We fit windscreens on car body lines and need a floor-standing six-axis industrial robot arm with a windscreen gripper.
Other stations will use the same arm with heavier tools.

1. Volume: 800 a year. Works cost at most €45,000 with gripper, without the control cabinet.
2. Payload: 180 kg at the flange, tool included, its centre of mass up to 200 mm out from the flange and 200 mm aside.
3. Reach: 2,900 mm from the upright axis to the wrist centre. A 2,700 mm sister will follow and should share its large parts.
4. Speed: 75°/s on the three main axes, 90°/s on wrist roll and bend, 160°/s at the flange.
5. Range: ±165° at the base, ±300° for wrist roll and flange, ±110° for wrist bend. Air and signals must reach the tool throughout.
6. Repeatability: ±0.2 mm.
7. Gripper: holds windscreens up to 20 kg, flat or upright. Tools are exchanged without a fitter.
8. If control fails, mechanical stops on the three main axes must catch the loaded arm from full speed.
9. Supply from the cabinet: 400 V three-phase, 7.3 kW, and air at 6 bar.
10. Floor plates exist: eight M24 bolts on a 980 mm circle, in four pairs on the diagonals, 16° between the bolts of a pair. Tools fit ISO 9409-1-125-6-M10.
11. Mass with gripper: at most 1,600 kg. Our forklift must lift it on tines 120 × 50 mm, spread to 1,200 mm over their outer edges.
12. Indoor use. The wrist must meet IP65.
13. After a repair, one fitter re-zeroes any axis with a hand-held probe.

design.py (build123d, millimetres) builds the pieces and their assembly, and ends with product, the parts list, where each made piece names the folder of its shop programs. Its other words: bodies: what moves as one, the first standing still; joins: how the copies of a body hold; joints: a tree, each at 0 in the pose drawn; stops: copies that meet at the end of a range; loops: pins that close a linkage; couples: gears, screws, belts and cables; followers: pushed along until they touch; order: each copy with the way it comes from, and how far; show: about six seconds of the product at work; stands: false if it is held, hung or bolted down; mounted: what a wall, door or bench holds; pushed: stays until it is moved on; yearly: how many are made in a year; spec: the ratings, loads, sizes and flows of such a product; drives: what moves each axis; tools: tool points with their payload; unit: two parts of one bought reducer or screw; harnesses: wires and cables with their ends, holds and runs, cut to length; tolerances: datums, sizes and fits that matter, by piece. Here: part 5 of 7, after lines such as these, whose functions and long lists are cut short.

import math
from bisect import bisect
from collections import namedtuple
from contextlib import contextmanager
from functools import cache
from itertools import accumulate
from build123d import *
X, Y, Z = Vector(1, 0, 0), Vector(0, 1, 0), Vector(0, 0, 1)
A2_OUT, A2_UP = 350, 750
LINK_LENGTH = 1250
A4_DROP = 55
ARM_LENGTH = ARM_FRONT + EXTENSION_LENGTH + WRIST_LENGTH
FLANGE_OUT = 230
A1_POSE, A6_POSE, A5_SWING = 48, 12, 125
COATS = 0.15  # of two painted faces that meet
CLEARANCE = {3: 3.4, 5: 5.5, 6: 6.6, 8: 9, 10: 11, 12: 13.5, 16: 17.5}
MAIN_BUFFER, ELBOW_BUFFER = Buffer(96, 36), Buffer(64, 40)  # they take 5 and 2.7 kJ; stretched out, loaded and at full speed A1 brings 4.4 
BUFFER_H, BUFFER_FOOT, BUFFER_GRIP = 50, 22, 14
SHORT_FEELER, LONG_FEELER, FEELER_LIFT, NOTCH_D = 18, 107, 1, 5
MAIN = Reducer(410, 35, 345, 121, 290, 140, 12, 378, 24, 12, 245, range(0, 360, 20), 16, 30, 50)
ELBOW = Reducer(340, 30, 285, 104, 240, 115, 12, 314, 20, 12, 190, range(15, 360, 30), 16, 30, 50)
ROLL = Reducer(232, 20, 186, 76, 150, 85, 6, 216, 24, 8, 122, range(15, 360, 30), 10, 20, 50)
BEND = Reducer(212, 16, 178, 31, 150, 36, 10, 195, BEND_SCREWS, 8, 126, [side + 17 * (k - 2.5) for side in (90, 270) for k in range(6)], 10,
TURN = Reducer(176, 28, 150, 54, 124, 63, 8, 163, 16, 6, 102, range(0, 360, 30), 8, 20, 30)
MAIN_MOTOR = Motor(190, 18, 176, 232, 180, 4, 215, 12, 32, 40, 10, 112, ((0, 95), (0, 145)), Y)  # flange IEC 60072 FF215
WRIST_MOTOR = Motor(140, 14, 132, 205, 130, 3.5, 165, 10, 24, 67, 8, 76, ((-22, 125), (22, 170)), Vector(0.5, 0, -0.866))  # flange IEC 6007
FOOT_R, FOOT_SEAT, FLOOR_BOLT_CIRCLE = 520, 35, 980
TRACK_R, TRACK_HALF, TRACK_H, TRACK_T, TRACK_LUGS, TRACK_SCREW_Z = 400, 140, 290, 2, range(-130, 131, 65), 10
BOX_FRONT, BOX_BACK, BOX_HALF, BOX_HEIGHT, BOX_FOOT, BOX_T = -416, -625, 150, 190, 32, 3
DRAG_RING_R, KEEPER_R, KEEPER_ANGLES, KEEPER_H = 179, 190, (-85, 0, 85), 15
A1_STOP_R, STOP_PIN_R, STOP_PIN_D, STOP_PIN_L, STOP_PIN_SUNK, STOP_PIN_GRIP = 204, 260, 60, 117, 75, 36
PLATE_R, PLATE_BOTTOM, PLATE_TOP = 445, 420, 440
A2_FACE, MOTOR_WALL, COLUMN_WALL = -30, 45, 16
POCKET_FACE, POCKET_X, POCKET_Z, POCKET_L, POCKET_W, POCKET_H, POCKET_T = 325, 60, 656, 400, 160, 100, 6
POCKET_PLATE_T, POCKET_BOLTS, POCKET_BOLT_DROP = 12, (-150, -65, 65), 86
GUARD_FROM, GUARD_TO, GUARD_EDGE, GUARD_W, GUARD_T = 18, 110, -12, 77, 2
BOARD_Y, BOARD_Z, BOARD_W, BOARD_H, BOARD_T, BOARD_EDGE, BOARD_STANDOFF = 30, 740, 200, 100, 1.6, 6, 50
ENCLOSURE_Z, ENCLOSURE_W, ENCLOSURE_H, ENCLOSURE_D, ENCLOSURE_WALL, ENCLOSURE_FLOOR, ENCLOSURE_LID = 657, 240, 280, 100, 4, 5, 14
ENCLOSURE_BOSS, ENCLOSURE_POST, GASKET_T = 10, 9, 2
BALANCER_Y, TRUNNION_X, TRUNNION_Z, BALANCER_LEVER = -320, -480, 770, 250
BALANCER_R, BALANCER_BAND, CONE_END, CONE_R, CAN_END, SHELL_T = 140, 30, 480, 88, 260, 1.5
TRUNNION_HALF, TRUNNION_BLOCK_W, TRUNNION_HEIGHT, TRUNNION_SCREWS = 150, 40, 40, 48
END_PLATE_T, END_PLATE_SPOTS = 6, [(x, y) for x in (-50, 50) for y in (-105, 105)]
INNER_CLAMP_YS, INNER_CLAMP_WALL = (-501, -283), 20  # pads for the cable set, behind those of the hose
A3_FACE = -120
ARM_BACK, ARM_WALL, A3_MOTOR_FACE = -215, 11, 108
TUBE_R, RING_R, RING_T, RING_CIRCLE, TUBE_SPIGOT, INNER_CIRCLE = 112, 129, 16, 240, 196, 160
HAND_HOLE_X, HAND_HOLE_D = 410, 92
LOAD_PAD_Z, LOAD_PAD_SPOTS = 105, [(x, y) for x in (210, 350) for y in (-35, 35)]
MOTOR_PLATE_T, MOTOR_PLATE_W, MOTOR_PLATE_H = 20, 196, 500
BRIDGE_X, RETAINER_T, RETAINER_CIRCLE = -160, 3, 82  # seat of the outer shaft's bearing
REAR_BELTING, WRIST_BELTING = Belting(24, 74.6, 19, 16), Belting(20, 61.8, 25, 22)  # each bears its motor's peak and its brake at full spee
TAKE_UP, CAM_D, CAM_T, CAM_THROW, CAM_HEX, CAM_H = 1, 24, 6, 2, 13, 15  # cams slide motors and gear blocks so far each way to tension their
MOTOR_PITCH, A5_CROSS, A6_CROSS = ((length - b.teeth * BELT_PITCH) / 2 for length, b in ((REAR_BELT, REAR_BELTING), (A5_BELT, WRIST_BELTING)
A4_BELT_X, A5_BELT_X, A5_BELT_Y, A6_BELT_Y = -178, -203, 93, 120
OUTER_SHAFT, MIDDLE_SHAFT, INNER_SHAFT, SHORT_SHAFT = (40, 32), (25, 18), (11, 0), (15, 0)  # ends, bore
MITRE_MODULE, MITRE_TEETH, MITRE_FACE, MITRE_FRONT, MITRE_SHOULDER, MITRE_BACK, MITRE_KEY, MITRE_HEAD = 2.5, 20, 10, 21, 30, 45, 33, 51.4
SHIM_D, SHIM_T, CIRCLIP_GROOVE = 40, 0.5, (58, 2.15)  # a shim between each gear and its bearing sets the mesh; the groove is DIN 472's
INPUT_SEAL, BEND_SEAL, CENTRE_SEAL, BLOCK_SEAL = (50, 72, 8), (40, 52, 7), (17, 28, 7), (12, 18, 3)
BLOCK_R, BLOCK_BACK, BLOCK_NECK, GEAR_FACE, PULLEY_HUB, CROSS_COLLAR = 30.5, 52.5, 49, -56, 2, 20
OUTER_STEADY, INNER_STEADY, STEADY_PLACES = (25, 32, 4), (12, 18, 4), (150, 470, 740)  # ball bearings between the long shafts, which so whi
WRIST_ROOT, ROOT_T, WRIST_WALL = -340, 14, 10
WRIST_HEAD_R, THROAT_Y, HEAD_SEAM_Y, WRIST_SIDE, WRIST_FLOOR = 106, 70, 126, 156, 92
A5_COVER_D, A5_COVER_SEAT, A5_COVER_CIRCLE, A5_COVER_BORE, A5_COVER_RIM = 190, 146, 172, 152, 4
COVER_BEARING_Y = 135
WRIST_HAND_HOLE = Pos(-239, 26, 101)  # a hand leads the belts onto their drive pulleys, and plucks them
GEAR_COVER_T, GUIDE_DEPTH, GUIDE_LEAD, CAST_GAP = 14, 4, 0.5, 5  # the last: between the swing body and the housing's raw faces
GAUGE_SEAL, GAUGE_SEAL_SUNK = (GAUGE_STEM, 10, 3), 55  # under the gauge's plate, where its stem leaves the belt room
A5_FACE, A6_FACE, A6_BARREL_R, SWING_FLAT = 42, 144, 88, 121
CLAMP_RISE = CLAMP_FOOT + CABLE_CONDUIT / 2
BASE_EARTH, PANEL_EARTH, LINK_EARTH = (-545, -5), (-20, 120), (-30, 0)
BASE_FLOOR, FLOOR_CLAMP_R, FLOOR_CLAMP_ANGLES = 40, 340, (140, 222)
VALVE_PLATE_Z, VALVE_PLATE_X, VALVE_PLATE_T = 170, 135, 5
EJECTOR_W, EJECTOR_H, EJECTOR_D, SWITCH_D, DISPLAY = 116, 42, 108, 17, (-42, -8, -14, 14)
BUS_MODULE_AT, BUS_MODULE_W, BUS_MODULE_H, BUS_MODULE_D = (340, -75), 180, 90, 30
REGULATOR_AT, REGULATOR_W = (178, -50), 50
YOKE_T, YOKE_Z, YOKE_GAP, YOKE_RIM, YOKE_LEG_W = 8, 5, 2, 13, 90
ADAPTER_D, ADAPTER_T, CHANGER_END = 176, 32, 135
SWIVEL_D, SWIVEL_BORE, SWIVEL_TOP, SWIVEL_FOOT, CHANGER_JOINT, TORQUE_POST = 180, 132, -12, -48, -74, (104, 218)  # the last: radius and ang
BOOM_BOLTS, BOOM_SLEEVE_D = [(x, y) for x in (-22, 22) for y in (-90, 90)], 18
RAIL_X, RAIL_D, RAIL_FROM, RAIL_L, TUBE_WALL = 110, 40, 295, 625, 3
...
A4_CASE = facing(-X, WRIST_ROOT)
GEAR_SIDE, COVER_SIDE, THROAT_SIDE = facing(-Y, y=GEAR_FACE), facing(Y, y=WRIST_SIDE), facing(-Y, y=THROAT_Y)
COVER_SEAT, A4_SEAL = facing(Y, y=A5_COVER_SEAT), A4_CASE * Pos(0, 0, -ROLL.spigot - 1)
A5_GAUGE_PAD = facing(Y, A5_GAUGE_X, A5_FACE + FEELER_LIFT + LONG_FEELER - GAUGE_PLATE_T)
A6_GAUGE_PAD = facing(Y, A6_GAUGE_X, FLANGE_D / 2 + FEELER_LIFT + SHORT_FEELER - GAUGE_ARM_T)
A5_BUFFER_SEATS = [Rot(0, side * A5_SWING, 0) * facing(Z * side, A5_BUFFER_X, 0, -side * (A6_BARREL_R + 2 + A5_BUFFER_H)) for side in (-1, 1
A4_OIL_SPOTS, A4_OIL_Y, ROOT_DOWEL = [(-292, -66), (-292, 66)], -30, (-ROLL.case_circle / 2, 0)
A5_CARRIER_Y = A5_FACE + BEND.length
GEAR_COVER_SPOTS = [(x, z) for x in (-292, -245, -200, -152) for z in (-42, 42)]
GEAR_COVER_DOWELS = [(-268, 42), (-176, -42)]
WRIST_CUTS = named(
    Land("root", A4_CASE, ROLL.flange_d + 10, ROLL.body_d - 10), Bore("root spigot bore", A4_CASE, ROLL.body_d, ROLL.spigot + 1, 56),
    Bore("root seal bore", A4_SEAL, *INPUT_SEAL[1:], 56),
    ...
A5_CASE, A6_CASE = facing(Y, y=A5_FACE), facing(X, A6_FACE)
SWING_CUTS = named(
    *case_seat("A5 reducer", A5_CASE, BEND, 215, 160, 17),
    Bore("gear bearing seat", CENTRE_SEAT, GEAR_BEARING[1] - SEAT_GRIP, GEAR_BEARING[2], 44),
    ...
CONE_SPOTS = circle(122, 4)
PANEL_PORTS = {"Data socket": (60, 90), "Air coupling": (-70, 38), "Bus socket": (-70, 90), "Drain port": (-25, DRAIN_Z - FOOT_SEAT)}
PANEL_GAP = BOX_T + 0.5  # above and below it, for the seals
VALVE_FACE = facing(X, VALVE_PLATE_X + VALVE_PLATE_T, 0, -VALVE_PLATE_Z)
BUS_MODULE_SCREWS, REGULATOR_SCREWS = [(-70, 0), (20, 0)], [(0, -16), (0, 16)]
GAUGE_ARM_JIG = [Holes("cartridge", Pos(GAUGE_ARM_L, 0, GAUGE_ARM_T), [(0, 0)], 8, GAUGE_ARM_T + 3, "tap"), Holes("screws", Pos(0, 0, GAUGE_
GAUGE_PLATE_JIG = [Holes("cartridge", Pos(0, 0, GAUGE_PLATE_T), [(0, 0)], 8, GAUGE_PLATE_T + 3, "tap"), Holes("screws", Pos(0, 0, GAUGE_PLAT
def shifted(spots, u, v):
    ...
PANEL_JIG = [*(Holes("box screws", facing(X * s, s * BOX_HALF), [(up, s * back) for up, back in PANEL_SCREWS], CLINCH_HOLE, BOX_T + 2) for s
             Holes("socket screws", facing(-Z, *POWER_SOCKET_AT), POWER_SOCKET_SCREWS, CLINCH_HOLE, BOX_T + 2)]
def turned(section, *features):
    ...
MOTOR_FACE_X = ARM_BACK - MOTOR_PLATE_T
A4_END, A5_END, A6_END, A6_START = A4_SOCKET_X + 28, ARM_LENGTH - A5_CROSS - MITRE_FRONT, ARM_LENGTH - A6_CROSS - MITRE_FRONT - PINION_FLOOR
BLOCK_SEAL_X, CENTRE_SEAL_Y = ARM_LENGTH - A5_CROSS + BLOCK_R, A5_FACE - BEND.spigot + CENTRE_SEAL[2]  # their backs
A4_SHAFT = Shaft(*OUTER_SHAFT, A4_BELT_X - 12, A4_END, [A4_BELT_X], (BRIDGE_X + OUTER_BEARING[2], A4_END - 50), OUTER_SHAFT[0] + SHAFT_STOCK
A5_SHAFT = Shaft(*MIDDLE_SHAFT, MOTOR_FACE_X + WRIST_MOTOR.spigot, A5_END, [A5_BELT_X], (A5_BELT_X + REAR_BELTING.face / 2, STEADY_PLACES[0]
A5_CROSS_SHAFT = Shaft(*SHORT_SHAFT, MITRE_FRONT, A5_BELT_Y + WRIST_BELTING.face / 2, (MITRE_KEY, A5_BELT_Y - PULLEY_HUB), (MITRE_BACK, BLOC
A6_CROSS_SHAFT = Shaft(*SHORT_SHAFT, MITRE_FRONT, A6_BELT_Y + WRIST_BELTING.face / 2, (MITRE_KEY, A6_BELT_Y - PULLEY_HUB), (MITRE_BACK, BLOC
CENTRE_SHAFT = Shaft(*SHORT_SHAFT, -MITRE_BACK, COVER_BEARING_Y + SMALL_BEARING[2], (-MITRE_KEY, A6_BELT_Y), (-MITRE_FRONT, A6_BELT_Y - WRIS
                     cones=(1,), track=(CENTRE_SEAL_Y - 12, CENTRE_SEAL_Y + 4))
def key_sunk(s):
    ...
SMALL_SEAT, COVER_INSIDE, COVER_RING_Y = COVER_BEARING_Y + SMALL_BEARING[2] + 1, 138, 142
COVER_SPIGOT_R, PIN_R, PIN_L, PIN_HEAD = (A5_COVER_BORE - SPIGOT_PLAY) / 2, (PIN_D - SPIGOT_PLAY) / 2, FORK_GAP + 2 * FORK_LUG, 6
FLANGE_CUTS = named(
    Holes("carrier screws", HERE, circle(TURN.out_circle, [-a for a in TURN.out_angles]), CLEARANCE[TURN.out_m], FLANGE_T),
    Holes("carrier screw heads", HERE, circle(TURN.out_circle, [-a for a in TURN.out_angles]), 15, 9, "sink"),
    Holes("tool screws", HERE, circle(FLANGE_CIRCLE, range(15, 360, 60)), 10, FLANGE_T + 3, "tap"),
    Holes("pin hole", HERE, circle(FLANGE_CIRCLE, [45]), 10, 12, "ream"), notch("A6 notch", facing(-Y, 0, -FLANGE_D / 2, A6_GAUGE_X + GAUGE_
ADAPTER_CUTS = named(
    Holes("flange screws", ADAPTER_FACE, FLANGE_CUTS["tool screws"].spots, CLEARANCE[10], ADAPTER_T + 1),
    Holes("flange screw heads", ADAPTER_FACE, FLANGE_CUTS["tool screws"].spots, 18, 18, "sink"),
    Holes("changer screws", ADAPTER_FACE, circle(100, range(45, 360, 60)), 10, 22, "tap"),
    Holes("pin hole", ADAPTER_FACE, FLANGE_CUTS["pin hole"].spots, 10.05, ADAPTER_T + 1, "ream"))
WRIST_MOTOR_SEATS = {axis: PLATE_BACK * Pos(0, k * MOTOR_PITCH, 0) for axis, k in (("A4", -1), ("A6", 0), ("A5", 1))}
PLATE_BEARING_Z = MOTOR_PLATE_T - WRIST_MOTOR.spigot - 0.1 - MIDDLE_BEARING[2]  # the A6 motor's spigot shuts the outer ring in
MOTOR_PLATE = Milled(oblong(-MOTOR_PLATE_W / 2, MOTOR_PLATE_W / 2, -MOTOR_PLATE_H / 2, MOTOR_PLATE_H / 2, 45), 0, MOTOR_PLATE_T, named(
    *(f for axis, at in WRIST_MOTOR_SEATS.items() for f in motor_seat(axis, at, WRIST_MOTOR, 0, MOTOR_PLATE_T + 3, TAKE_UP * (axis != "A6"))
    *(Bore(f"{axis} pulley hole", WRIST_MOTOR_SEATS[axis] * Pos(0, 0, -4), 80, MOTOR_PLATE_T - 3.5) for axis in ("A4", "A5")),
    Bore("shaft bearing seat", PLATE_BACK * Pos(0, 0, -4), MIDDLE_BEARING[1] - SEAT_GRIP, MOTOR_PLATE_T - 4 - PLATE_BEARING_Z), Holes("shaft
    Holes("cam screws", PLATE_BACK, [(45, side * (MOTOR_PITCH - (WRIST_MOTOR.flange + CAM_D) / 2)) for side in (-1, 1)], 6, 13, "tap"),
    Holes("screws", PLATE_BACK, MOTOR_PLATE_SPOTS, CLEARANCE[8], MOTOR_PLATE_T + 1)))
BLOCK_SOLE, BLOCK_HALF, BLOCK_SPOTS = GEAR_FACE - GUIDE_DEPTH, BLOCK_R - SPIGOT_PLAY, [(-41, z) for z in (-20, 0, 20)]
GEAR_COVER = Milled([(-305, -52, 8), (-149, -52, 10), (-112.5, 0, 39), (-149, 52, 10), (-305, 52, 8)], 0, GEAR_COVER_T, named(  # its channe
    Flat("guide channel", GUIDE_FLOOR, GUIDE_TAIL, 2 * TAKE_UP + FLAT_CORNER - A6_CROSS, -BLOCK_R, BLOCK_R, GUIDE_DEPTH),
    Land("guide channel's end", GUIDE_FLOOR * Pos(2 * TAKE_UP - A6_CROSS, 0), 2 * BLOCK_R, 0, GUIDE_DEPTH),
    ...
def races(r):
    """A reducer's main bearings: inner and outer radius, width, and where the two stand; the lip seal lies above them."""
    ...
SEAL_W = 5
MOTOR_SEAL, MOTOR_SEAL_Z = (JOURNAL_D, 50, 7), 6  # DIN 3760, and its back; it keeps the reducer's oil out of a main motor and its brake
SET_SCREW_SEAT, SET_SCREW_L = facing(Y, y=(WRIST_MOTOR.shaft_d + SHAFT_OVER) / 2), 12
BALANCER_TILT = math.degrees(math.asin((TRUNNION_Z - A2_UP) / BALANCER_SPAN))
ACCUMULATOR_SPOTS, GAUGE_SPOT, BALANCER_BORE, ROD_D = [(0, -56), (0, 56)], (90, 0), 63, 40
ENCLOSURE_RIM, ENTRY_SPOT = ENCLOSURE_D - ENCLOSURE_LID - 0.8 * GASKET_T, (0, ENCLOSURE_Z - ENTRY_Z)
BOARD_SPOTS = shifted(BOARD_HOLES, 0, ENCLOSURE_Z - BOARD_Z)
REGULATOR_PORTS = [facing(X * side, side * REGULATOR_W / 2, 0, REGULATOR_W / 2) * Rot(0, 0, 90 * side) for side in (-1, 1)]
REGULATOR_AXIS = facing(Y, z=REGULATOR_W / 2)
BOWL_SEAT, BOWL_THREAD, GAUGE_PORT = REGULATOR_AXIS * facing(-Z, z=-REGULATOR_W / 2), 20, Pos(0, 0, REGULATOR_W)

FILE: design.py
def make_display_window():
    with BuildPart() as window:
        extruded(oblong(*DISPLAY, 1), 0, 2)
    return window.part


def make_bus_module():
    wide, high = BUS_MODULE_W / 2, BUS_MODULE_H / 2
    with BuildPart() as module:
        extruded(oblong(-wide, wide, -high, high, 6), 0, BUS_MODULE_D - 5)
        extruded(oblong(2 - wide, wide - 2, 2 - high, high - 2, 5), 0, BUS_MODULE_D)  # lid
        rods(8, BUS_MODULE_D - 3, BUS_MODULE_D, spots=oblong(10 - wide, wide - 10, 10 - high, high - 10), mode=CUT)
        rods(6, 0, 14, spots=BUS_MODULE_SCREWS, mode=CUT)
    return module.part


def make_filter_regulator():
    half = REGULATOR_W / 2
    with BuildPart() as regulator:
        extruded(oblong(-half, half, -half, half, 4), 0, REGULATOR_W)
        revolved([(0, half), (20, half), (17, 44), (14, 44), (14, 48), (18, 48), (17, 74, 3), (0, 74)], REGULATOR_AXIS)  # bonnet and knob
        rods(6, 0, 14, spots=REGULATOR_SCREWS, mode=CUT)
        for at in (*REGULATOR_PORTS, GAUGE_PORT):
            rods(10, -10, 0, at, mode=CUT)
        rods(BOWL_THREAD, -8, 0, BOWL_SEAT, mode=CUT)
    return regulator.part

def make_filter_bowl():
    return turned([(0, -8), (BOWL_THREAD / 2, -8), (BOWL_THREAD / 2, 0), (22, 0), (22, 12), (19, 14), (19, 66, 12), (6, 66), (6, 80, 1), (0, 80)])


def make_regulator_gauge():
    return turned([(0, -8), (5, -8), (5, 0), (7, 0), (7, 6), (20, 6, 2), (20, 24, 1), (17, 24), (17, 22), (0, 22)])


CHANGER_H, CHANGER_PORTS, MODULE_FACE = CHANGER_END - ADAPTER_T, {(side, end): (20 * end - 42, -78 - 12 * side) for side in (1, -1) for end in (1, -1)}, 125
SWIVEL_MIDDLE = (SWIVEL_TOP + SWIVEL_FOOT) / 2
SWIVEL_PORTS = [(y, SWIVEL_MIDDLE) for y in (-76, -45, -14)]
CHANGER_SCREWS, POST_SPOT = [(u, -v) for u, v in ADAPTER_CUTS["changer screws"].spots], polar(TORQUE_POST[0], TORQUE_POST[1] - A6_POSE)


def make_tool_changer():
    """The robot side: the swivel's rotor over the locking plate."""
    with BuildPart() as changer:  # its air ways, slip ring and locking piston are left out
        revolved([(0, 5), (19, 5), (19.98, 4), (19.98, 0), (78, 0), (78, SWIVEL_TOP), (SWIVEL_BORE / 2, SWIVEL_TOP), (SWIVEL_BORE / 2, SWIVEL_FOOT), (84, SWIVEL_FOOT),
                  (84, SWIVEL_FOOT - 4), (94, SWIVEL_FOOT - 4), (96, SWIVEL_FOOT - 6), (96, CHANGER_JOINT + 2), (94, CHANGER_JOINT), (0, CHANGER_JOINT)])
        extruded(oblong(-82, -2, CHANGER_JOINT, SWIVEL_FOOT - 5, 3), 40, MODULE_FACE - 22, ALONG_X)  # air module
        extruded(oblong(-22, 22, CHANGER_JOINT, SWIVEL_FOOT - 2, 3), -MODULE_FACE, -80, SIDE)  # signal module
        rods(CLEARANCE[10], SWIVEL_TOP, 0, spots=CHANGER_SCREWS, mode=CUT)
        rods(18, CHANGER_JOINT, SWIVEL_TOP, spots=CHANGER_SCREWS, mode=CUT)
    return changer.part


def make_swivel_housing():
    """Stays with the swing body and passes air and signals to the rotor, so that A6 turns without winding the hose."""
    low, high = SWIVEL_FOOT + 0.1, SWIVEL_TOP - 0.1
    with BuildPart() as housing:
        revolved(sleeve(0, SWIVEL_D, low, high, 3))
        extruded(oblong(-92, 2, low + 2, high - 2, 4), 20, MODULE_FACE, ALONG_X)  # air inlets
        extruded(oblong(-22, 22, low + 2, high - 2, 4), -MODULE_FACE, MODULE_FACE, SIDE)  # signal sockets
        for angle in (28, 58):  # sensors of the lock
            extruded(oblong(-14, 14, low + 7, high - 7, 3), 70, 102, Rot(0, 0, angle) * ALONG_X)
        extruded(oblong(70, TORQUE_POST[0] + 13, -13, 13, 8), high - 16, high - 3, Rot(0, 0, TORQUE_POST[1] - A6_POSE))
        rods(18, high - 3, ADAPTER_T + YOKE_Z, spots=[POST_SPOT])
        rods(8, ADAPTER_T + YOKE_Z - 16, ADAPTER_T + YOKE_Z, spots=[POST_SPOT], mode=CUT)
        rods(SWIVEL_BORE + 0.1, low, high, mode=CUT)
        rods(10, MODULE_FACE - 10, MODULE_FACE, ALONG_X, SWIVEL_PORTS, CUT)
    return housing.part


def make_tool_plate():
    """The changer's tool side, which stays on the gripper."""
    with BuildPart() as plate:
        revolved([(0, CHANGER_JOINT), (92, CHANGER_JOINT), (96, CHANGER_JOINT - 4), (96, -82), (108, -82), (110, -84), (110, 2 - CHANGER_H), (108, -CHANGER_H), (0, -CHANGER_H)])
        extruded(oblong(-82, -2, 2 - CHANGER_H, CHANGER_JOINT, 3), 40, MODULE_FACE - 20, ALONG_X)  # air module
        extruded(oblong(-82, -2, 2 - CHANGER_H, SWIVEL_FOOT - 7, 3), MODULE_FACE - 20, MODULE_FACE, ALONG_X)
        extruded(oblong(-22, 22, 4 - CHANGER_H, CHANGER_JOINT - 2, 3), -MODULE_FACE, -80, SIDE)  # signal module
        rods(18, -CHANGER_H, CHANGER_JOINT, spots=CHANGER_SCREWS, mode=CUT)
        rods(10, -CHANGER_H, 24 - CHANGER_H, spots=BOOM_BOLTS, mode=CUT)
        rods(10, MODULE_FACE - 10, MODULE_FACE, ALONG_X, CHANGER_PORTS.values(), CUT)
    return plate.part


def make_tube_plug():
    r = RAIL_D / 2 - TUBE_WALL + 0.02
    return turned([(0, 0), (r - 2, 0), (r - 2, -12), (r - 1, -12), (r, -10), (r, 0), (RAIL_D / 2, 0), (RAIL_D / 2, 3, 2), (0, 3)])  # its ribs are drawn flattened


def make_signal_plug():
    return turned([(0, 0), (12, 0), (12, 4), (14, 5), (14, 24), (12, 26), (11, 70, 3), (0, 70)])


TEE_SCREWS = [*((facing(X, 0, 35, z), 9) for z in (-12, 12)), (ALONG_X * facing(Y, 28, 0, 60), 9)]  # the middle of a slit, and the metal on either side
SWIVEL_ARM_SCREWS, BALL_CLAMP_SCREWS = [(facing(Y, -27, 0, -22), 9)], [(facing(Y, z=z), BALL_CLAMP_EAR) for z in BALL_CLAMP_ZS]
FOOT_CLAMP_SCREWS = [(facing(-Y, z=28), 9)]
CLAMP_BITE = 0.06


def clamp_screw_holes(screws):
    for at, half in screws:
        rods(CLEARANCE[6], 0, half, at, mode=CUT)
        rods(6, -half, 0, at, mode=CUT)


def make_tee_clamp():
    with BuildPart() as tee:
        revolved(sleeve(0, RAIL_D + 16, -30, 30, 2))
        revolved(sleeve(0, OUTRIGGER_D + 14, 0, 80, 2), ALONG_X)
        extruded(oblong(-9, 9, 0, 42, 3), -22, 22)
        extruded(oblong(0, 36, -9, 9, 3), 45, 75, ALONG_X)
        rods(RAIL_D - CLAMP_BITE, -31, 31, mode=CUT)
        rods(OUTRIGGER_D - CLAMP_BITE, OUTRIGGER_START, 81, ALONG_X, mode=CUT)
        extruded(oblong(-1, 1, 0, 43), -31, 31, mode=CUT)
        extruded(oblong(0, 37, -1, 1), 36, 81, ALONG_X, CUT)
        clamp_screw_holes(TEE_SCREWS)
    return tee.part


def make_swivel_arm():
    """Clamps an outrigger's end, along -z, and bends aside to a ball."""
    x, _, z = BALL_AT
    r = SWIVEL_ARM_D / 2
    with BuildPart() as arm:
        with BuildSketch(Plane.XY.offset(z - SWIVEL_ARM_BEND)):
            Circle(r)
        revolve(axis=Axis((SWIVEL_ARM_BEND, 0, z - SWIVEL_ARM_BEND), Y), revolution_arc=90)
        revolved([(0, -SWIVEL_ARM_SOCKET), (20, -SWIVEL_ARM_SOCKET), (20, 5, 3), (r, 12), (r, z - SWIVEL_ARM_BEND), (0, z - SWIVEL_ARM_BEND)])
        revolved([(0, SWIVEL_ARM_BEND), (r, SWIVEL_ARM_BEND), (r, x - 42), (6, x - 32), (6, x), (0, x)], facing(X, z=z))
        with Locations(BALL_AT):
            Sphere(BALL_D / 2)
        extruded(oblong(-35, 0, -9, 9, 3), 2 - SWIVEL_ARM_SOCKET, -10)
        rods(OUTRIGGER_D - CLAMP_BITE, -SWIVEL_ARM_SOCKET, 0, mode=CUT)
        extruded(oblong(-36, 0, -1, 1), -SWIVEL_ARM_SOCKET, -3, mode=CUT)
        clamp_screw_holes(SWIVEL_ARM_SCREWS)
    return arm.part


def make_ball_clamp(side):
    """One of the two halves that close on the ball: the tapped one toward -y, the cap toward +y."""
    high, ear = BALL_CLAMP_H / 2, side * BALL_CLAMP_EAR
    with BuildPart() as half:
        extruded([(side, -high), (ear, -high), (ear, -22, 3), (side * 25, 0, 18), (ear, 22, 3), (ear, high), (side, high)], -BALL_CLAMP_W, BALL_CLAMP_W, ALONG_X)
        extruded(oblong(-BALL_CLAMP_W / 2, BALL_CLAMP_W / 2, -high, high, 9), -30, 30, SIDE, Mode.INTERSECT)
        Sphere((BALL_D - CLAMP_BITE) / 2, mode=CUT)
        rods(BALL_D + 0.6, -6, 6, ALONG_Y, mode=CUT)  # the socket is relieved at the split
        revolved([(0, 4), (13, 4), (20, BALL_CLAMP_W / 2 + 0.5), (0, BALL_CLAMP_W / 2 + 0.5)], facing(-X), CUT)  # the ball's neck swings here
        clamp_screw_holes(BALL_CLAMP_SCREWS)
    return half.part


def make_cup_arm():
    with BuildPart() as arm:
        extruded([(BALL_CLAMP_W / 2, -16), (24, -16), (30, -11), (CUP_REACH + 11, -11, 9), (CUP_REACH + 11, 11, 9), (BALL_D / 2 + 1, 11), (BALL_D / 2 + 1, -7), (BALL_CLAMP_W / 2, -10)], CUP_ARM_FOOT, CUP_ARM_TOP)
        rods(10, CUP_ARM_FOOT, CUP_ARM_TOP, spots=[(CUP_REACH, 0)], mode=CUT)
    return arm.part


def make_cup_stem():
    with BuildPart() as stem:
        extruded(hexagon(20), 6, STEM_L)
        revolved([(0, 0), (8, 0), (8, STEM_L), (5, STEM_L), (5, STEM_L + 10), (0, STEM_L + 10)])
        rods(6, 0, STEM_L + 10, mode=CUT)
    return stem.part


def make_straight_fitting(hose=CUP_HOSE, m=8):
    with BuildPart() as fitting:
        revolved([(0, -8), (m / 2, -8), (m / 2, 0), (hose / 2 + 2.5, 0), (hose / 2 + 2.5, FITTING_L - 4), (hose / 2 + 1, FITTING_L - 4), (hose / 2 + 1, FITTING_L - 2),
                  (hose / 2 + 3, FITTING_L - 2), (hose / 2 + 3, FITTING_L), (0, FITTING_L)])
        extruded(hexagon(hose + 6), 0, 7)
        rods(m - 3, -8, FITTING_L, mode=CUT)
    return fitting.part


def make_plugged_fitting():
    with BuildPart() as fitting:  # drawn in one with its plug
        add(make_straight_fitting())
        revolved([(0, 0), (4, 0), (4, 14), (6, 15), (6, 19, 1), (0, 19)], Pos(0, 0, FITTING_L))
    return fitting.part


def make_elbow_fitting(hose=CUP_HOSE):
    r = hose / 2 + 3
    with BuildPart() as elbow:
        extruded(hexagon(2.5 * hose - 6), 0, 5)
        revolved([(0, -8), (5, -8), (5, 5), (r, 5), (r, ELBOW_RISE + r + 1, 6), (0, ELBOW_RISE + r + 1)])
        revolved(sleeve(0, hose + 5, 0, ELBOW_REACH, 1), facing(X, z=ELBOW_RISE))
        rods(6, -8, ELBOW_RISE + 3.5, mode=CUT)
        rods(5.5, 0, ELBOW_REACH, facing(X, z=ELBOW_RISE), mode=CUT)
    return elbow.part


def make_suction_cup():
    r = CUP_D / 2
    return turned([(3, 0), (22, 0, 3), (22, -10), (r - 11, -26, 2), (r - 20, -38), (r, 3 - CUP_H), (r, -CUP_H), (r - 3, -CUP_H), (r - 25, -38), (r - 17, -30), (19, -16), (3, -16)])  # its neck passes the ball's clamp


# ======== Where each copy stands, what moves with it, and in which order it is fitted ========
COLUMN = Rot(0, 0, -90)
BASE = COLUMN * Rot(0, 0, -A1_POSE)
LINK = COLUMN * Pos(A2_OUT, 0, A2_UP)
ARM = LINK * Pos(0, 0, LINK_LENGTH)
WRIST = ARM * Pos(ARM_LENGTH, 0, -A4_DROP)
SWING = WRIST * Rot(0, 90, 0)
HAND = WRIST * Pos(0, 0, -FLANGE_OUT)
TOOL = HAND * Rot(0, 0, A6_POSE)
BALANCER = COLUMN * Pos(TRUNNION_X, BALANCER_Y, TRUNNION_Z) * Rot(0, BALANCER_TILT, 0) * ALONG_X
FLIP = Rot(180, 0, 0)
places, bodies, joins, order = {}, {"base": []}, [], []
benches = [order]


def point(at, x=0, y=0, z=0):
    return [round(c, 3) for c in (at * Pos(x, y, z)).position]


def way(at, x=0, y=0, z=1):
    return [round(c, 6) for c in ((at * Pos(x, y, z)).position - at.position).normalized()]


def copy_of(piece, body, at):
    places.setdefault(piece, []).append(at)
    bodies.setdefault(body, []).append(f"{piece}-{len(places[piece])}")
    return bodies[body][-1]


def step(names, along=None, travel=60, **more):
    """Fits the copies, coming from the side that the frame's z points to."""
    benches[-1].append({"put": list(names), **({"from": way(along), "travel": travel} if along else {}), **more})


def fit(piece, body, at, along=None, travel=60, into=(), join="press", **more):
    name = copy_of(piece, body, at)
    step([name], None if more else along or at, travel, **more)
    joins.extend([name, other, join] for other in into)
    return name


@contextmanager
def aside(name, along=None, travel=60, **more):
    """What is fitted meanwhile is built on a bench, and then goes in as one."""
    benches.append([])
    yield
    steps = benches.pop()
    benches[-1].append({"group": name, "steps": steps})
    step([f"@{name}"], along, travel, **more)


LOCKED = ("button", "low", "M6x16", "M8x20")  # too short to keep their preload: bought with a locking patch


def screw(size, body, at, spots=((0, 0),), grip=0, **more):
    """Screws at the spots of a face, through so much metal."""
    piece = {"button": "Button screw M6x12", "low": "Low-head screw M8x30"}.get(size, f"Cap screw {size}")
    length = int(piece.rpartition("x")[2])
    piece += " with thread lock" * (size in LOCKED)
    step([copy_of(piece, body, at * Pos(u, v, grip)) for u, v in spots], None if more else at, length + 5, **more)


def screw_into(holes, size, body, link, grip, **more):
    screw(size, body, link * holes.at, holes.spots, grip, **more)


def screws_from_the_side(size, body, at, spots, grip, lift=3):
    """Screws of a flange on a tube: each is brought in along the radius."""
    for u, v in spots:
        screw(size, body, at, [(u, v)], grip, path=[[(int(size.rpartition("x")[2]) + lift) * c for c in way(at)], [70 * c for c in way(at, u, v, 0)]])


def reducer(kind, r, at, case_body, carrier_body, input_body, input_at=None, turn=0):
    """A reducer's pieces by name; they go in together."""
    unit = {"case": copy_of(f"{kind} reducer case", case_body, at), "carrier": copy_of(f"{kind} reducer carrier", carrier_body, at * Rot(0, 0, turn)),
            "input": copy_of(f"{kind} reducer input", input_body, input_at or at), "seal": copy_of(f"{kind} reducer seal", case_body, at * Pos(0, 0, r.body_end - SEAL_W)),
            "ring": copy_of(f"{kind} reducer O-ring", case_body, at * Pos(0, 0, -r.spigot / 2)),
            **{f"bearing {z}": copy_of(f"{kind} reducer bearing", case_body, at * Pos(0, 0, z)) for z in races(r)[3]}}
    step(unit.values(), at, 260)
    return unit


def motor(kind, at, body, rotor_body):
    unit = {part: copy_of(f"{kind} motor {part}", body, at) for part in ("stator", "brake", "resolver")}
    unit["rotor"] = copy_of(f"{kind} motor rotor", rotor_body, at)
    if kind == "Main":
        unit["ring"] = copy_of("Main motor O-ring", body, at * Pos(0, 0, -MAIN_MOTOR.spigot / 2))
        unit["seal"] = copy_of("Main motor seal", body, at * Pos(0, 0, MOTOR_SEAL_Z) * FLIP)
    step(unit.values(), at, 620 if body == "column" else 120)
    return {**unit, "at": at}


def bearing(kind, at, housing_body, shaft_body, shaft_copy, along=None, travel=40, join="press"):
    """Puts a bearing on a shaft, and gives its outer ring."""
    inner, outer = copy_of(f"Bearing {kind} inner", shaft_body, at), copy_of(f"Bearing {kind} outer", housing_body, at)
    step([inner, outer], along or at, travel)
    joins.append([inner, shaft_copy, join])
    return outer


def gear_bearing(gear, at, housing_body, body, housing, travel=40):
    """A mitre gear's shim and bearing. The shim is chosen from the measured seat and the distance that is marked on the gear."""
    fit("Gear shim", body, at * Pos(0, 0, MITRE_SHOULDER - SHIM_T), travel=travel)
    joins.append([bearing("3907", at * Pos(0, 0, MITRE_SHOULDER), housing_body, body, gear, travel=travel), housing, "press"])


def pinion(name, bore, at, housing_body, body, housing, travel):
    """A splined mitre gear in its bearing, behind a circlip."""
    with aside(name, at, travel):
        gear = fit(f"Splined mitre gear {bore}", body, at)
        gear_bearing(gear, at, housing_body, body, housing)
    fit("Circlip", housing_body, at * Pos(0, 0, MITRE_BACK), travel=10, into=[housing], join="snap")
    return gear


def key(s, k, at, body, shaft_copy):
    fit("Low parallel key" if s.bore else "Parallel key", body, at * Pos(s.d / 2 - key_sunk(s), 0, s.keys[k]) * Rot(0, 90, 0), travel=8, into=[shaft_copy])


def buffers(stop, body, link):
    for at in buffer_seats(stop):
        fit("Stop buffer" if stop.buffer is MAIN_BUFFER else "A3 stop buffer", body, link * at)
        screw("M8x30", body, link * at, buffer_screw(stop.buffer), BUFFER_GRIP)


def gauge(piece, jig, cartridge, body, at):
    """Screws a gauge's holder on, and its cartridge into it."""
    fit(piece, body, at)
    screw_into(jig[1], "M5x16", body, at, 0)
    fit(cartridge, body, at * jig[0].at, travel=LONG_FEELER + 5 if "Long" in cartridge else SHORT_FEELER + 5)


def plugs(holes, body, link):
    for spot in holes.spots:
        fit("Oil plug", body, link * holes.at * Pos(spot), travel=20)


def cams(holes, body, link, turn=0):
    for spot in holes.spots:
        fit("Belt cam", body, link * holes.at * Pos(spot) * Rot(0, 0, turn), travel=20)
    screw_into(holes, "M6x25", body, link, CAM_H)


def clamp(body, at, piece="Conduit clamp", size="M8x20", nut=False, **way_in):
    """Fits a clamp, and gives the hold that it makes for a harness."""
    if piece.startswith("Tapped"):
        name = fit(piece, body, at, at * ALONG_Y, 250, **way_in)
        if size:
            screw(size, body, at * FLIP, grip=INNER_CLAMP_WALL)
    else:
        name = copy_of(piece, body, at)
        step([name, copy_of("Clamp sleeve", body, at)], at, 12)
        screw(size, body, at, grip=6)
    if nut:
        fit("Lock nut M8", body, at * Pos(0, 0, -VALVE_PLATE_T) * FLIP, travel=15)
    return {"by": name, "at": point(at, z=CLAMP_RISE), "along": way(at, 1, 0, 0)}


def fitting(piece, body, at):
    """Screws a push-in fitting in, and gives it with the frame of its mouth."""
    return fit(piece, body, at, travel=12), at * (facing(X, ELBOW_REACH, 0, ELBOW_RISE) if "elbow" in piece.lower() else Pos(0, 0, FITTING_L))


def tighten(size, body, at, screws):
    for slit, half in screws:
        screw(size, body, at * slit, grip=half)


def on_plate(spot, heading, z=PLATE_TOP):
    return COLUMN * Pos(*spot, z) * Rot(0, 0, heading)


gears, motors = {}, {}

# ---- A1
fit("Base", "base", BASE)
buffers(A1_STOP, "base", BASE)
with aside("trailing stop", BASE, 80):
    fit("Drag dog", "drag ring", BASE * PEDESTAL * Rot(0, 0, 180), into=[fit("Drag ring", "drag ring", BASE * PEDESTAL)], join="weld")
step([copy_of("Ring keeper", "base", BASE * PEDESTAL * Pos(u, v)) for u, v in BASE_CUTS["keeper screws"].spots], BASE)
screw_into(BASE_CUTS["keeper screws"], "M8x30", "base", BASE, KEEPER_H)
fit("Cable track", "base", BASE * Pos(0, 0, BASE_FLOOR) * SIDE, BASE)
for at in TRACK_SCREWS:
    screw("button", "base", BASE * at, grip=TRACK_T + COATS)
on_floor = [clamp("base", BASE * Rot(0, 0, a) * Pos(FLOOR_CLAMP_R, 0, BASE_FLOOR) * Rot(0, 0, 90)) for a in FLOOR_CLAMP_ANGLES]
base_earth, link_earth = BASE * BASE_CUTS["earth stud"].at, LINK * LINK_CUTS["earth stud"].at
fit("Earth stud", "base", base_earth)
a1_motor, a2_motor, a3_motor = COLUMN * A1_MOTOR * Rot(0, 0, 90), COLUMN * A2_MOTOR * Rot(0, 0, 90), ARM * A3_MOTOR * Rot(0, 0, 180)
with aside("column", COLUMN, 300):
    fit("Column", "column", COLUMN)
    gears["A1"] = reducer("Main", MAIN, COLUMN * A1_CASE, "column", "base", "A1 rotor", a1_motor * FLIP * Pos(0, 0, MOTOR_WALL), A1_POSE)
    screw_into(COLUMN_CUTS["A1 reducer screws"], "M12x55", "column", COLUMN, MAIN.flange_t)
    fit("Stop pin", "column", COLUMN * STOP_PIN_SEAT * FLIP, COLUMN * STOP_PIN_SEAT, 230)
    screw_into(COLUMN_CUTS["stop pin screw"], "M16x60", "column", COLUMN, STOP_PIN_GRIP)
    under_column = [clamp("column", on_plate(spot, heading, PLATE_BOTTOM) * FLIP) for spot, heading in CLAMPS_UNDER_COLUMN]
    round_column = [clamp("column", on_plate(polar(SUPPLY_CLAMP_R, a), a - 90), "Tapped conduit clamp", "low") for a in SUPPLY_CLAMP_ANGLES]
screw("M16x60", "base", BASE * UNDER_PEDESTAL, circle(MAIN.out_circle, MAIN.out_angles))
a1_drain = BASE * A1_CASE * Pos(0, 0, MAIN.length)
fit("Drain fitting", "base", a1_drain, travel=20)
motors["A1"] = motor("Main", a1_motor, "column", "A1 rotor")
screw_into(COLUMN_JIG["A1 motor screws"], "M12x35", "column", COLUMN, MAIN_MOTOR.flange_t)

# ---- A2 and balancer
gears["A2"] = reducer("Main", MAIN, COLUMN * A2_CASE, "column", "link arm", "A2 rotor", a2_motor * FLIP * Pos(0, 0, MOTOR_WALL))
screw_into(COLUMN_CUTS["A2 reducer screws"], "M12x55", "column", COLUMN, MAIN.flange_t)
buffers(A2_STOP, "column", COLUMN)
for name in ("A1 oil filler", "A2 oil filler", "A2 oil drain"):
    plugs(COLUMN_CUTS[name], "column", COLUMN)
fit("Oil plug", "link arm", COLUMN * A2_CASE * Pos(0, 0, MAIN.length), travel=20)
motors["A2"] = motor("Main", a2_motor, "column", "A2 rotor")
screw_into(COLUMN_CUTS["A2 motor screws"], "M12x35", "column", COLUMN, MAIN_MOTOR.flange_t)
fit("Long gauge cartridge", "column", COLUMN * A1_GAUGE_SEAT, travel=LONG_FEELER + 5)
over_column = [clamp("column", on_plate(*spot)) for spot in CABLE_CLAMPS_ON_COLUMN]
fit("Link arm", "link arm", LINK, LINK * HUB_BACK, 150)
screw_into(LINK_CUTS["hub screw seats"], "M16x60", "link arm", LINK, 0)
in_link = [clamp("link arm", LINK * at * Rot(0, 0, 90), "Tapped conduit clamp", size, path=[[0, 0, opening - at.position.Z], [250 * c for c in way(LINK, 0, -1, 0)]])
           for at, size, opening in zip(CABLE_PADS[::-1], ("M8x30", None), (LINK_LENGTH, 0))][::-1]
up_link = [clamp("link arm", LINK * at * Rot(0, 0, 90), size=size) for at, size in zip(HOSE_PADS, ("M8x80", "M8x20"))]
gauge("Gauge arm", GAUGE_ARM_JIG, "Gauge cartridge", "column", COLUMN * A2_GAUGE_PAD)
fit("Guard strip", "column", LINK, COLUMN * on_barrel(60, 0))
fit("Rating plate", "column", COLUMN * RATING_PAD, travel=10, into=["Column-1"], join="glue")
fit("Zero plate", "column", LINK, COLUMN * on_barrel(0, 0))
for spot in GUARD_SCREWS + ZERO_PLATE_SCREWS:
    screw("button", "column", COLUMN * on_barrel(*spot), grip=GUARD_T + COATS)
with aside("balancer", COLUMN, 260):
    behind = BALANCER * facing(-Z, z=-BALANCER_BAND)
    step([copy_of("Balancer cylinder", "balancer", BALANCER), copy_of("Balancer rod", "balancer rod", BALANCER), copy_of("Pressure gauge", "balancer", behind * Pos(*GAUGE_SPOT)),
          *(copy_of("Accumulator", "balancer", behind * Pos(u, v)) for u, v in ACCUMULATOR_SPOTS)])
    fit("Balancer cone", "balancer", BALANCER * facing(-Z, z=CONE_END), BALANCER, 620)
    screw("button", "balancer", BALANCER * Pos(0, 0, CONE_END), CONE_SPOTS, SHELL_T)
    fit("Balancer can", "balancer", BALANCER * Pos(0, 0, -CAN_END), behind, 240)
    end = BALANCER * facing(-Z, z=-CAN_END - SHELL_T)
    fit("Balancer end plate", "balancer", end)
    screw("M8x20", "balancer", end, END_PLATE_SPOTS, END_PLATE_T)
    for y in TRUNNION_YS:
        at = COLUMN * Pos(TRUNNION_X, BALANCER_Y + y, TRUNNION_Z) * Rot(0, 0, 180 * (y > 0)) * SIDE
        with aside(f"trunnion block {len(places.get('Trunnion block', ())) + 1}", at, 60):
            fit("Trunnion bush", "column", at * Pos(0, 0, -TRUNNION_BLOCK_W / 2), into=[fit("Trunnion block", "column", at)])
screw_into(COLUMN_CUTS["trunnion screws"], "M16x60", "column", COLUMN, 35)
fit("Balancer pin", "link arm", LINK * FORK_SIDE, travel=130)
screw_into(LINK_CUTS["pin screws"], "M6x16", "link arm", LINK, PIN_HEAD)

# ---- A3
with aside("arm", ARM * A3_MOTOR, 150):
    fit("Arm", "arm", ARM)
    fit("Input seal", "arm", ARM * A3_SEAL * Pos(0, 0, -INPUT_SEAL[2]), into=["Arm-1"])
    gears["A3"] = reducer("Elbow", ELBOW, ARM * A3_CASE, "arm", "link arm", "A3 rotor", a3_motor * FLIP * Pos(0, 0, A3_MOTOR_FACE - A3_FACE))
    screw_into(ARM_CUTS["A3 reducer screws"], "M12x55", "arm", ARM, ELBOW.flange_t)
    buffers(A3_STOP, "arm", ARM)
    plugs(ARM_CUTS["A3 oil plugs"], "arm", ARM)
    fit("Gauge cartridge", "arm", ARM * A3_GAUGE, travel=SHORT_FEELER + 5)
    fit("Blanking cap", "arm", ARM * facing(Y, HAND_HOLE_X, 107, -A4_DROP), into=["Arm-1"])
screw_into(LINK_CUTS["head screw seats"], "M16x60", "link arm", LINK, 0)
fit("Earth stud", "link arm", link_earth)
motors["A3"] = motor("Main", a3_motor, "arm", "A3 rotor")
screw_into(ARM_CUTS["A3 motor screws"], "M12x40", "arm", ARM, MAIN_MOTOR.flange_t)

# ---- Wrist
pinions, cross_gears, cross_pulleys, belts = {}, {}, {}, {}
a5_axis, extension = WRIST * ALONG_Y, ARM * ARM_NOSE
a4_housing, flange = extension * EXTENSION_NOSE * Rot(0, 0, A4_GAUGE_ANGLE), TOOL * FLIP

with aside("wrist", extension, 100):
    fit("Swing body", "swing body", SWING)
    with aside("centre shaft", a5_axis, 120):
        centre_shaft = fit("Centre shaft", "centre shaft", a5_axis)
        key(CENTRE_SHAFT, 0, a5_axis, "centre shaft", centre_shaft)
        centre_gear = fit("Mitre gear 15", "centre shaft", a5_axis * FLIP, into=[centre_shaft])
        gear_bearing(centre_gear, a5_axis * FLIP, "swing body", "centre shaft", "Swing body-1")
    a6_gear = pinion("A6 gear", MIDDLE_SHAFT[0], SWING * ALONG_X, "swing body", "A6 input", "Swing body-1", 140)
    gears["A6"] = reducer("Turn", TURN, SWING * A6_CASE, "swing body", "flange", "A6 input", turn=-A6_POSE)
    screw_into(SWING_CUTS["A6 reducer screws"], "M6x40", "swing body", SWING, TURN.flange_t)
    fit("Tool flange", "flange", flange)
    screw_into(FLANGE_CUTS["carrier screws"], "M8x30", "flange", flange, -FLANGE_CUTS["carrier screw heads"].depth)
    with aside("A5 reducer", SWING * A5_CASE, 160):
        gears["A5"] = reducer("Bend", BEND, SWING * A5_CASE, "swing body", "wrist housing", "A5 input", a5_axis * Pos(0, 0, A5_FACE), -90)
        fit("Centre seal", "A5 input", a5_axis * Pos(0, 0, CENTRE_SEAL_Y) * FLIP, into=[gears["A5"]["input"]])  # keeps the swing body's oil off the belts
        fit("Bend seal", "wrist housing", a5_axis * Pos(0, 0, A5_CARRIER_Y) * FLIP, a5_axis, into=[gears["A5"]["carrier"]], travel=90)
    screw_into(SWING_CUTS["A5 reducer screws"], "M8x30", "swing body", SWING, BEND.flange_t)
    for name in ("oil filler", "oil drain"):
        plugs(SWING_CUTS[name], "swing body", SWING)
    gauge("Gauge arm", GAUGE_ARM_JIG, "Gauge cartridge", "swing body", SWING * A6_GAUGE_PAD)
    with aside("wrist housing", a5_axis, 260):
        fit("Wrist housing", "wrist housing", WRIST)
        fit("Input seal", "wrist housing", WRIST * A4_SEAL * Pos(0, 0, -INPUT_SEAL[2]), into=["Wrist housing-1"])
        fit("Gauge seal", "wrist housing", WRIST * A5_GAUGE_PAD * Pos(0, 0, -GAUGE_SEAL_SUNK) * FLIP, WRIST * A5_GAUGE_PAD, GAUGE_SEAL_SUNK + 20, ["Wrist housing-1"])  # its lip looks outward
        fit("Root dowel", "wrist housing", WRIST * A4_CASE * Pos(*ROOT_DOWEL, -10), into=["Wrist housing-1"])
        for spot in GEAR_COVER_DOWELS:
            fit("Cover dowel", "wrist housing", WRIST * GEAR_SIDE * Pos(*spot, -11), into=["Wrist housing-1"])
        for at in A5_BUFFER_SEATS:
            fit("Wrist buffer", "wrist housing", WRIST * at, travel=20)
        plugs(WRIST_CUTS["A4 oil plugs"], "wrist housing", WRIST)
    screw("M10x30", "wrist housing", a5_axis, circle(BEND.out_circle, BEND.out_angles), WRIST_FLOOR)  # with flange sealant in the carrier's pilot
    a5_pulley = fit("Wrist pulley 25", "A5 input", a5_axis * Pos(0, 0, A5_BELT_Y), travel=90, into=[gears["A5"]["input"]])
    key(CENTRE_SHAFT, 1, a5_axis, "centre shaft", centre_shaft)
    a6_pulley = fit("Pulley 15", "centre shaft", a5_axis * Pos(0, 0, A6_BELT_Y), into=[centre_shaft])
    gears["A4"] = reducer("Roll", ROLL, WRIST * A4_CASE, "wrist housing", "arm", "A4 shaft")
    fit("Input seal", "arm", WRIST * A4_CASE * Pos(0, 0, ROLL.length) * FLIP, WRIST * A4_CASE, into=[gears["A4"]["carrier"]])
    screws_from_the_side("M8x25", "wrist housing", WRIST * facing(X, WRIST_ROOT), circle(ROLL.case_circle, ROLL.case_angles), ROOT_T, 1)  # those under the swell are tightened with an offset key
    for axis, y in (("A5", A5_BELT_Y), ("A6", A6_BELT_Y)):  # each goes in slack by the cover's bore, over its flanged pulley
        belts[axis] = fit(f"{axis} belt", "wrist housing", a5_axis * Pos(0, 0, y) * Rot(0, 0, 180), in_place="threaded")
    with aside("gear blocks", WRIST * GEAR_SIDE, 200):  # their plain pulleys slide into the belts, that of A6 through the A5 belt's teeth; a hand leads them
        fit("Gear cover", "wrist housing", WRIST * GEAR_SIDE)
        for axis, cross, s, bore, turn in (("A5", A5_CROSS, A5_CROSS_SHAFT, MIDDLE_SHAFT[0], 45), ("A6", A6_CROSS, A6_CROSS_SHAFT, INNER_SHAFT[0], 0)):  # turn: belt, gears and spline are in mesh
            across, along, body = WRIST * facing(Y, -cross) * Rot(0, 0, turn), WRIST * facing(-X, -cross) * Rot(0, 0, turn), f"{axis} cross shaft"
            with aside(f"{axis} bevel stage", across, 150):  # the block is warmed to 100 C, and the outer rings drop in
                block = fit(f"{axis} gear block", "wrist housing", WRIST * facing(Y, -cross))
                with aside(body, across * FLIP, 190):
                    cross_shaft = fit(body, body, across)
                    key(s, 0, across, body, cross_shaft)
                    cross_gears[axis] = fit("Mitre gear 15", body, across, across * FLIP, into=[cross_shaft])
                    gear_bearing(cross_gears[axis], across, "wrist housing", body, block, 100)
                joins.append([bearing("6302", across * Pos(0, 0, s.collar[1]), "wrist housing", body, cross_shaft, travel=60), block, "press"])
                key(s, 1, across, body, cross_shaft)
                cross_pulleys[axis] = fit("Plain pulley 15", body, across * Pos(0, 0, s.end - WRIST_BELTING.face / 2), into=[cross_shaft])
                pinions[axis] = pinion(f"{axis} pinion", bore, along, "wrist housing", f"{axis} shaft", block, 50)
                if axis == "A5":
                    fit("Block seal", "wrist housing", along * Pos(0, 0, -BLOCK_R), along * FLIP, 10, [block])
            screw("M6x25", "wrist housing", WRIST * GEAR_SIDE, shifted(BLOCK_SPOTS, -cross, 0), GEAR_COVER_T)
        cams(GEAR_COVER.features["cam screws"], "wrist housing", WRIST * GEAR_SIDE, 90)
        for spot in GEAR_COVER.features["grease nipples"].spots:
            fit("Grease nipple", "wrist housing", WRIST * GEAR_SIDE * Pos(*spot, GEAR_COVER_T), travel=10)
    screw("M6x25", "wrist housing", WRIST * GEAR_SIDE, GEAR_COVER_SPOTS[:4], GEAR_COVER_T)  # on flange sealant; the blocks are packed with grease
    bearing("6002", a5_axis * Pos(0, 0, COVER_BEARING_Y), "wrist housing", "centre shaft", centre_shaft)
    with aside("A5 cover", a5_axis, 60):  # it goes on and comes off with the belts slack
        fit("A5 cover", "wrist housing", a5_axis)
        fit("Cover O-ring", "wrist housing", a5_axis * Pos(0, 0, COVER_RING_Y), a5_axis * FLIP, 30)
    screw_into(WRIST_CUTS["cover screws"], "M6x16", "wrist housing", WRIST, A5_COVER_RIM)
    fit("Blanking cap", "wrist housing", WRIST * WRIST_HAND_HOLE, into=["Wrist housing-1"])  # once the belts are tensioned
    gauge("Gauge plate", GAUGE_PLATE_JIG, "Long gauge cartridge", "wrist housing", WRIST * A5_GAUGE_PAD)  # plate and screws are set in flange sealant
    fit("A4 housing", "arm", a4_housing, a4_housing * FLIP, 100)
    screw_into(A4_HOUSING_CUTS["carrier screw seats"], "M10x30", "arm", a4_housing, 0)
    fit("Gauge cartridge", "arm", a4_housing * A4_HOUSING_CUTS["A4 gauge"].at)
    fit("Arm extension", "arm", extension, extension * FLIP)
    screw_into(A4_HOUSING_CUTS["tail screws"], "M8x30", "arm", a4_housing, RING_T)
screws_from_the_side("M8x30", "arm", extension, ARM_CUTS["nose screws"].spots, RING_T)

# ---- Drive shafts and wrist motors
shafts, tail = ARM * A4_AXIS, ARM * ARM_TAIL
REAR_BELTS = (("A4", A4_BELT_X, 90), ("A5", A5_BELT_X, -90))
shaft_pulleys, motor_pulleys, rear_belts = {}, {}, {}
for axis, steady, tube in (("A4", None, None), ("A5", "6705", "A4 shaft"), ("A6", "6701", "A5 shaft")):  # each is turned until its spline finds the hub; the wrist so comes off in one
    with aside(f"{axis} drive shaft", tail, 1400):
        drive_shaft = fit(f"{axis} shaft", f"{axis} shaft", shafts)
        for x in STEADY_PLACES if steady else ():  # their outer rings slide into the next tube's honed bore
            bearing(steady, shafts * Pos(0, 0, x), tube, f"{axis} shaft", drive_shaft, travel=1000, join="glue")
joins.append([bearing("6008", shafts * Pos(0, 0, BRIDGE_X), "arm", "A4 shaft", "A4 shaft-1", tail, 130), "Arm-1", "press"])
fit("Bearing retainer", "arm", ARM * BRIDGE, travel=110)
screw_into(ARM_CUTS["bridge screws"], "button", "arm", ARM, RETAINER_T)
for axis, s in (("A4", A4_SHAFT), ("A5", A5_SHAFT)):
    key(s, 0, shafts, f"{axis} shaft", f"{axis} shaft-1")
    shaft_pulleys[axis] = fit(f"Pulley {s.d}", f"{axis} shaft", shafts * Pos(0, 0, s.keys[0]), tail, 110, [f"{axis} shaft-1"])
for axis, x, turn in REAR_BELTS:
    rear_belts[axis] = fit("Rear belt", "arm", shafts * Pos(0, 0, x) * Rot(0, 0, turn), in_place="threaded")  # endless: looped over its shaft's end
fit("Motor plate", "arm", tail)
screw_into(ARM_CUTS["tail screws"], "M8x40", "arm", ARM, MOTOR_PLATE_T)
joins.append([bearing("6005", tail * Pos(0, 0, PLATE_BEARING_Z), "arm", "A5 shaft", "A5 shaft-1", travel=60), "Motor plate-1", "press"])
cams(MOTOR_PLATE.features["cam screws"], "arm", tail)
for axis, x, _ in REAR_BELTS:
    at = tail * WRIST_MOTOR_SEATS[axis]
    with aside(f"{axis} motor", at, 90):
        motors[axis] = motor("Wrist", at, "arm", f"{axis} rotor")
        pulley_at = at * Pos(0, 0, MOTOR_FACE_X - x)
        motor_pulleys[axis] = fit("Motor pulley", f"{axis} rotor", pulley_at, at * FLIP)
        fit("Set screw with thread lock", f"{axis} rotor", pulley_at * SET_SCREW_SEAT * Pos(0, 0, SET_SCREW_L), travel=30)
with aside("A6 motor", tail, 90):
    motors["A6"] = motor("A6", tail * WRIST_MOTOR_SEATS["A6"], "arm", "A6 shaft")
    fit("Shaft spring", "A6 shaft", shafts * facing(-Z, z=A6_START), shafts)
for axis in WRIST_MOTOR_SEATS:
    screw_into(MOTOR_PLATE.features[f"{axis} screws"], "M10x30", "arm", tail, WRIST_MOTOR.flange_t)
for at in BELT_HOLES:
    fit("Blanking cap", "arm", ARM * at, into=["Arm-1"])

# ---- Board, sockets and fork pockets
niche = COLUMN * NICHE
entry = niche * Pos(ENTRY_SPOT) * FLIP
with aside("enclosure", niche, 200):
    fit("Enclosure", "column", niche)
    fit("Cable gland", "column", entry, travel=15)
screw_into(COLUMN_JIG["enclosure screws"], "M6x16", "column", COLUMN, ENCLOSURE_FLOOR)
step([copy_of("Standoff", "column", niche * Pos(u, v, ENCLOSURE_BOSS)) for u, v in BOARD_SPOTS], niche, 160)
fit("Resolver board", "column", niche * Pos(0, ENCLOSURE_Z - BOARD_Z, ENCLOSURE_BOSS + BOARD_STANDOFF), travel=100)
screw("M3x8", "column", niche, BOARD_SPOTS, ENCLOSURE_BOSS + BOARD_STANDOFF + BOARD_T)
panel = BASE * facing(X, BOX_BACK, 0, FOOT_SEAT)
with aside("connector panel", panel * FLIP, 200):
    fit("Connector panel", "base", panel)
    for holes in PANEL_JIG:
        for u, v in holes.spots:
            fit("Clinch nut", "base", panel * holes.at * Pos(u, v, -BOX_T) * FLIP, travel=10, into=["Connector panel-1"])
    fit("Earth stud", "base", panel * facing(-Z, *PANEL_EARTH))
    earth_nut = fit("Lock nut M8", "base", panel * Pos(*PANEL_EARTH, BOX_T))
    fit("Power socket", "base", panel * PANEL_JIG[2].at)
    screw_into(PANEL_JIG[2], "button", "base", panel, 5)
    for piece, spot in PANEL_PORTS.items():
        fit(piece, "base", panel * facing(-Z, *spot))
        fit("Panel nut", "base", panel * Pos(*spot, BOX_T))
    for at in (Pos(0, BOX_HEIGHT - PANEL_GAP), Pos(0, PANEL_GAP) * Rot(0, 0, 180)):
        fit("Panel seal", "base", panel * at, panel * at * ALONG_Y, 15, ["Connector panel-1"], "glue")
for name, pad, plate_at, tube_way in zip(("near", "far"), POCKET_PADS, (Pos(0, 0, POCKET_PLATE_T) * FLIP, HERE), (-X, X)):
    with aside(f"{name} pocket", COLUMN * pad, 60):
        middle = (pad * Pos(0, 0, POCKET_PLATE_T + POCKET_W / 2)).position + Z * POCKET_BOLT_DROP
        fit("Fork pocket", "column", COLUMN * Location(Plane(middle, x_dir=Z.cross(tube_way), z_dir=tube_way)), COLUMN * pad, into=[fit("Pocket plate", "column", COLUMN * pad * plate_at)], join="weld")
    for u, v in COLUMN_CUTS[f"{name} pocket screws"].spots[::-1]:
        inside = {"path": [[50 * c for c in way(COLUMN * pad)], [-160 * c for c in way(COLUMN, 1, 0, 0)]]} if v else {}
        screw("M16x40", "column", COLUMN * pad, [(u, v)], POCKET_PLATE_T, **inside)

# ---- Valves and hose holders on the arm
deck = ARM * Pos(0, 0, VALVE_PLATE_Z)
valve_face, valve_back = deck * VALVE_FACE, deck * VALVE_FACE * Pos(0, 0, -VALVE_PLATE_T)
step([copy_of("Valve plate post", "arm", ARM * Pos(u, v, LOAD_PAD_Z)) for u, v in LOAD_PAD_SPOTS], ARM)
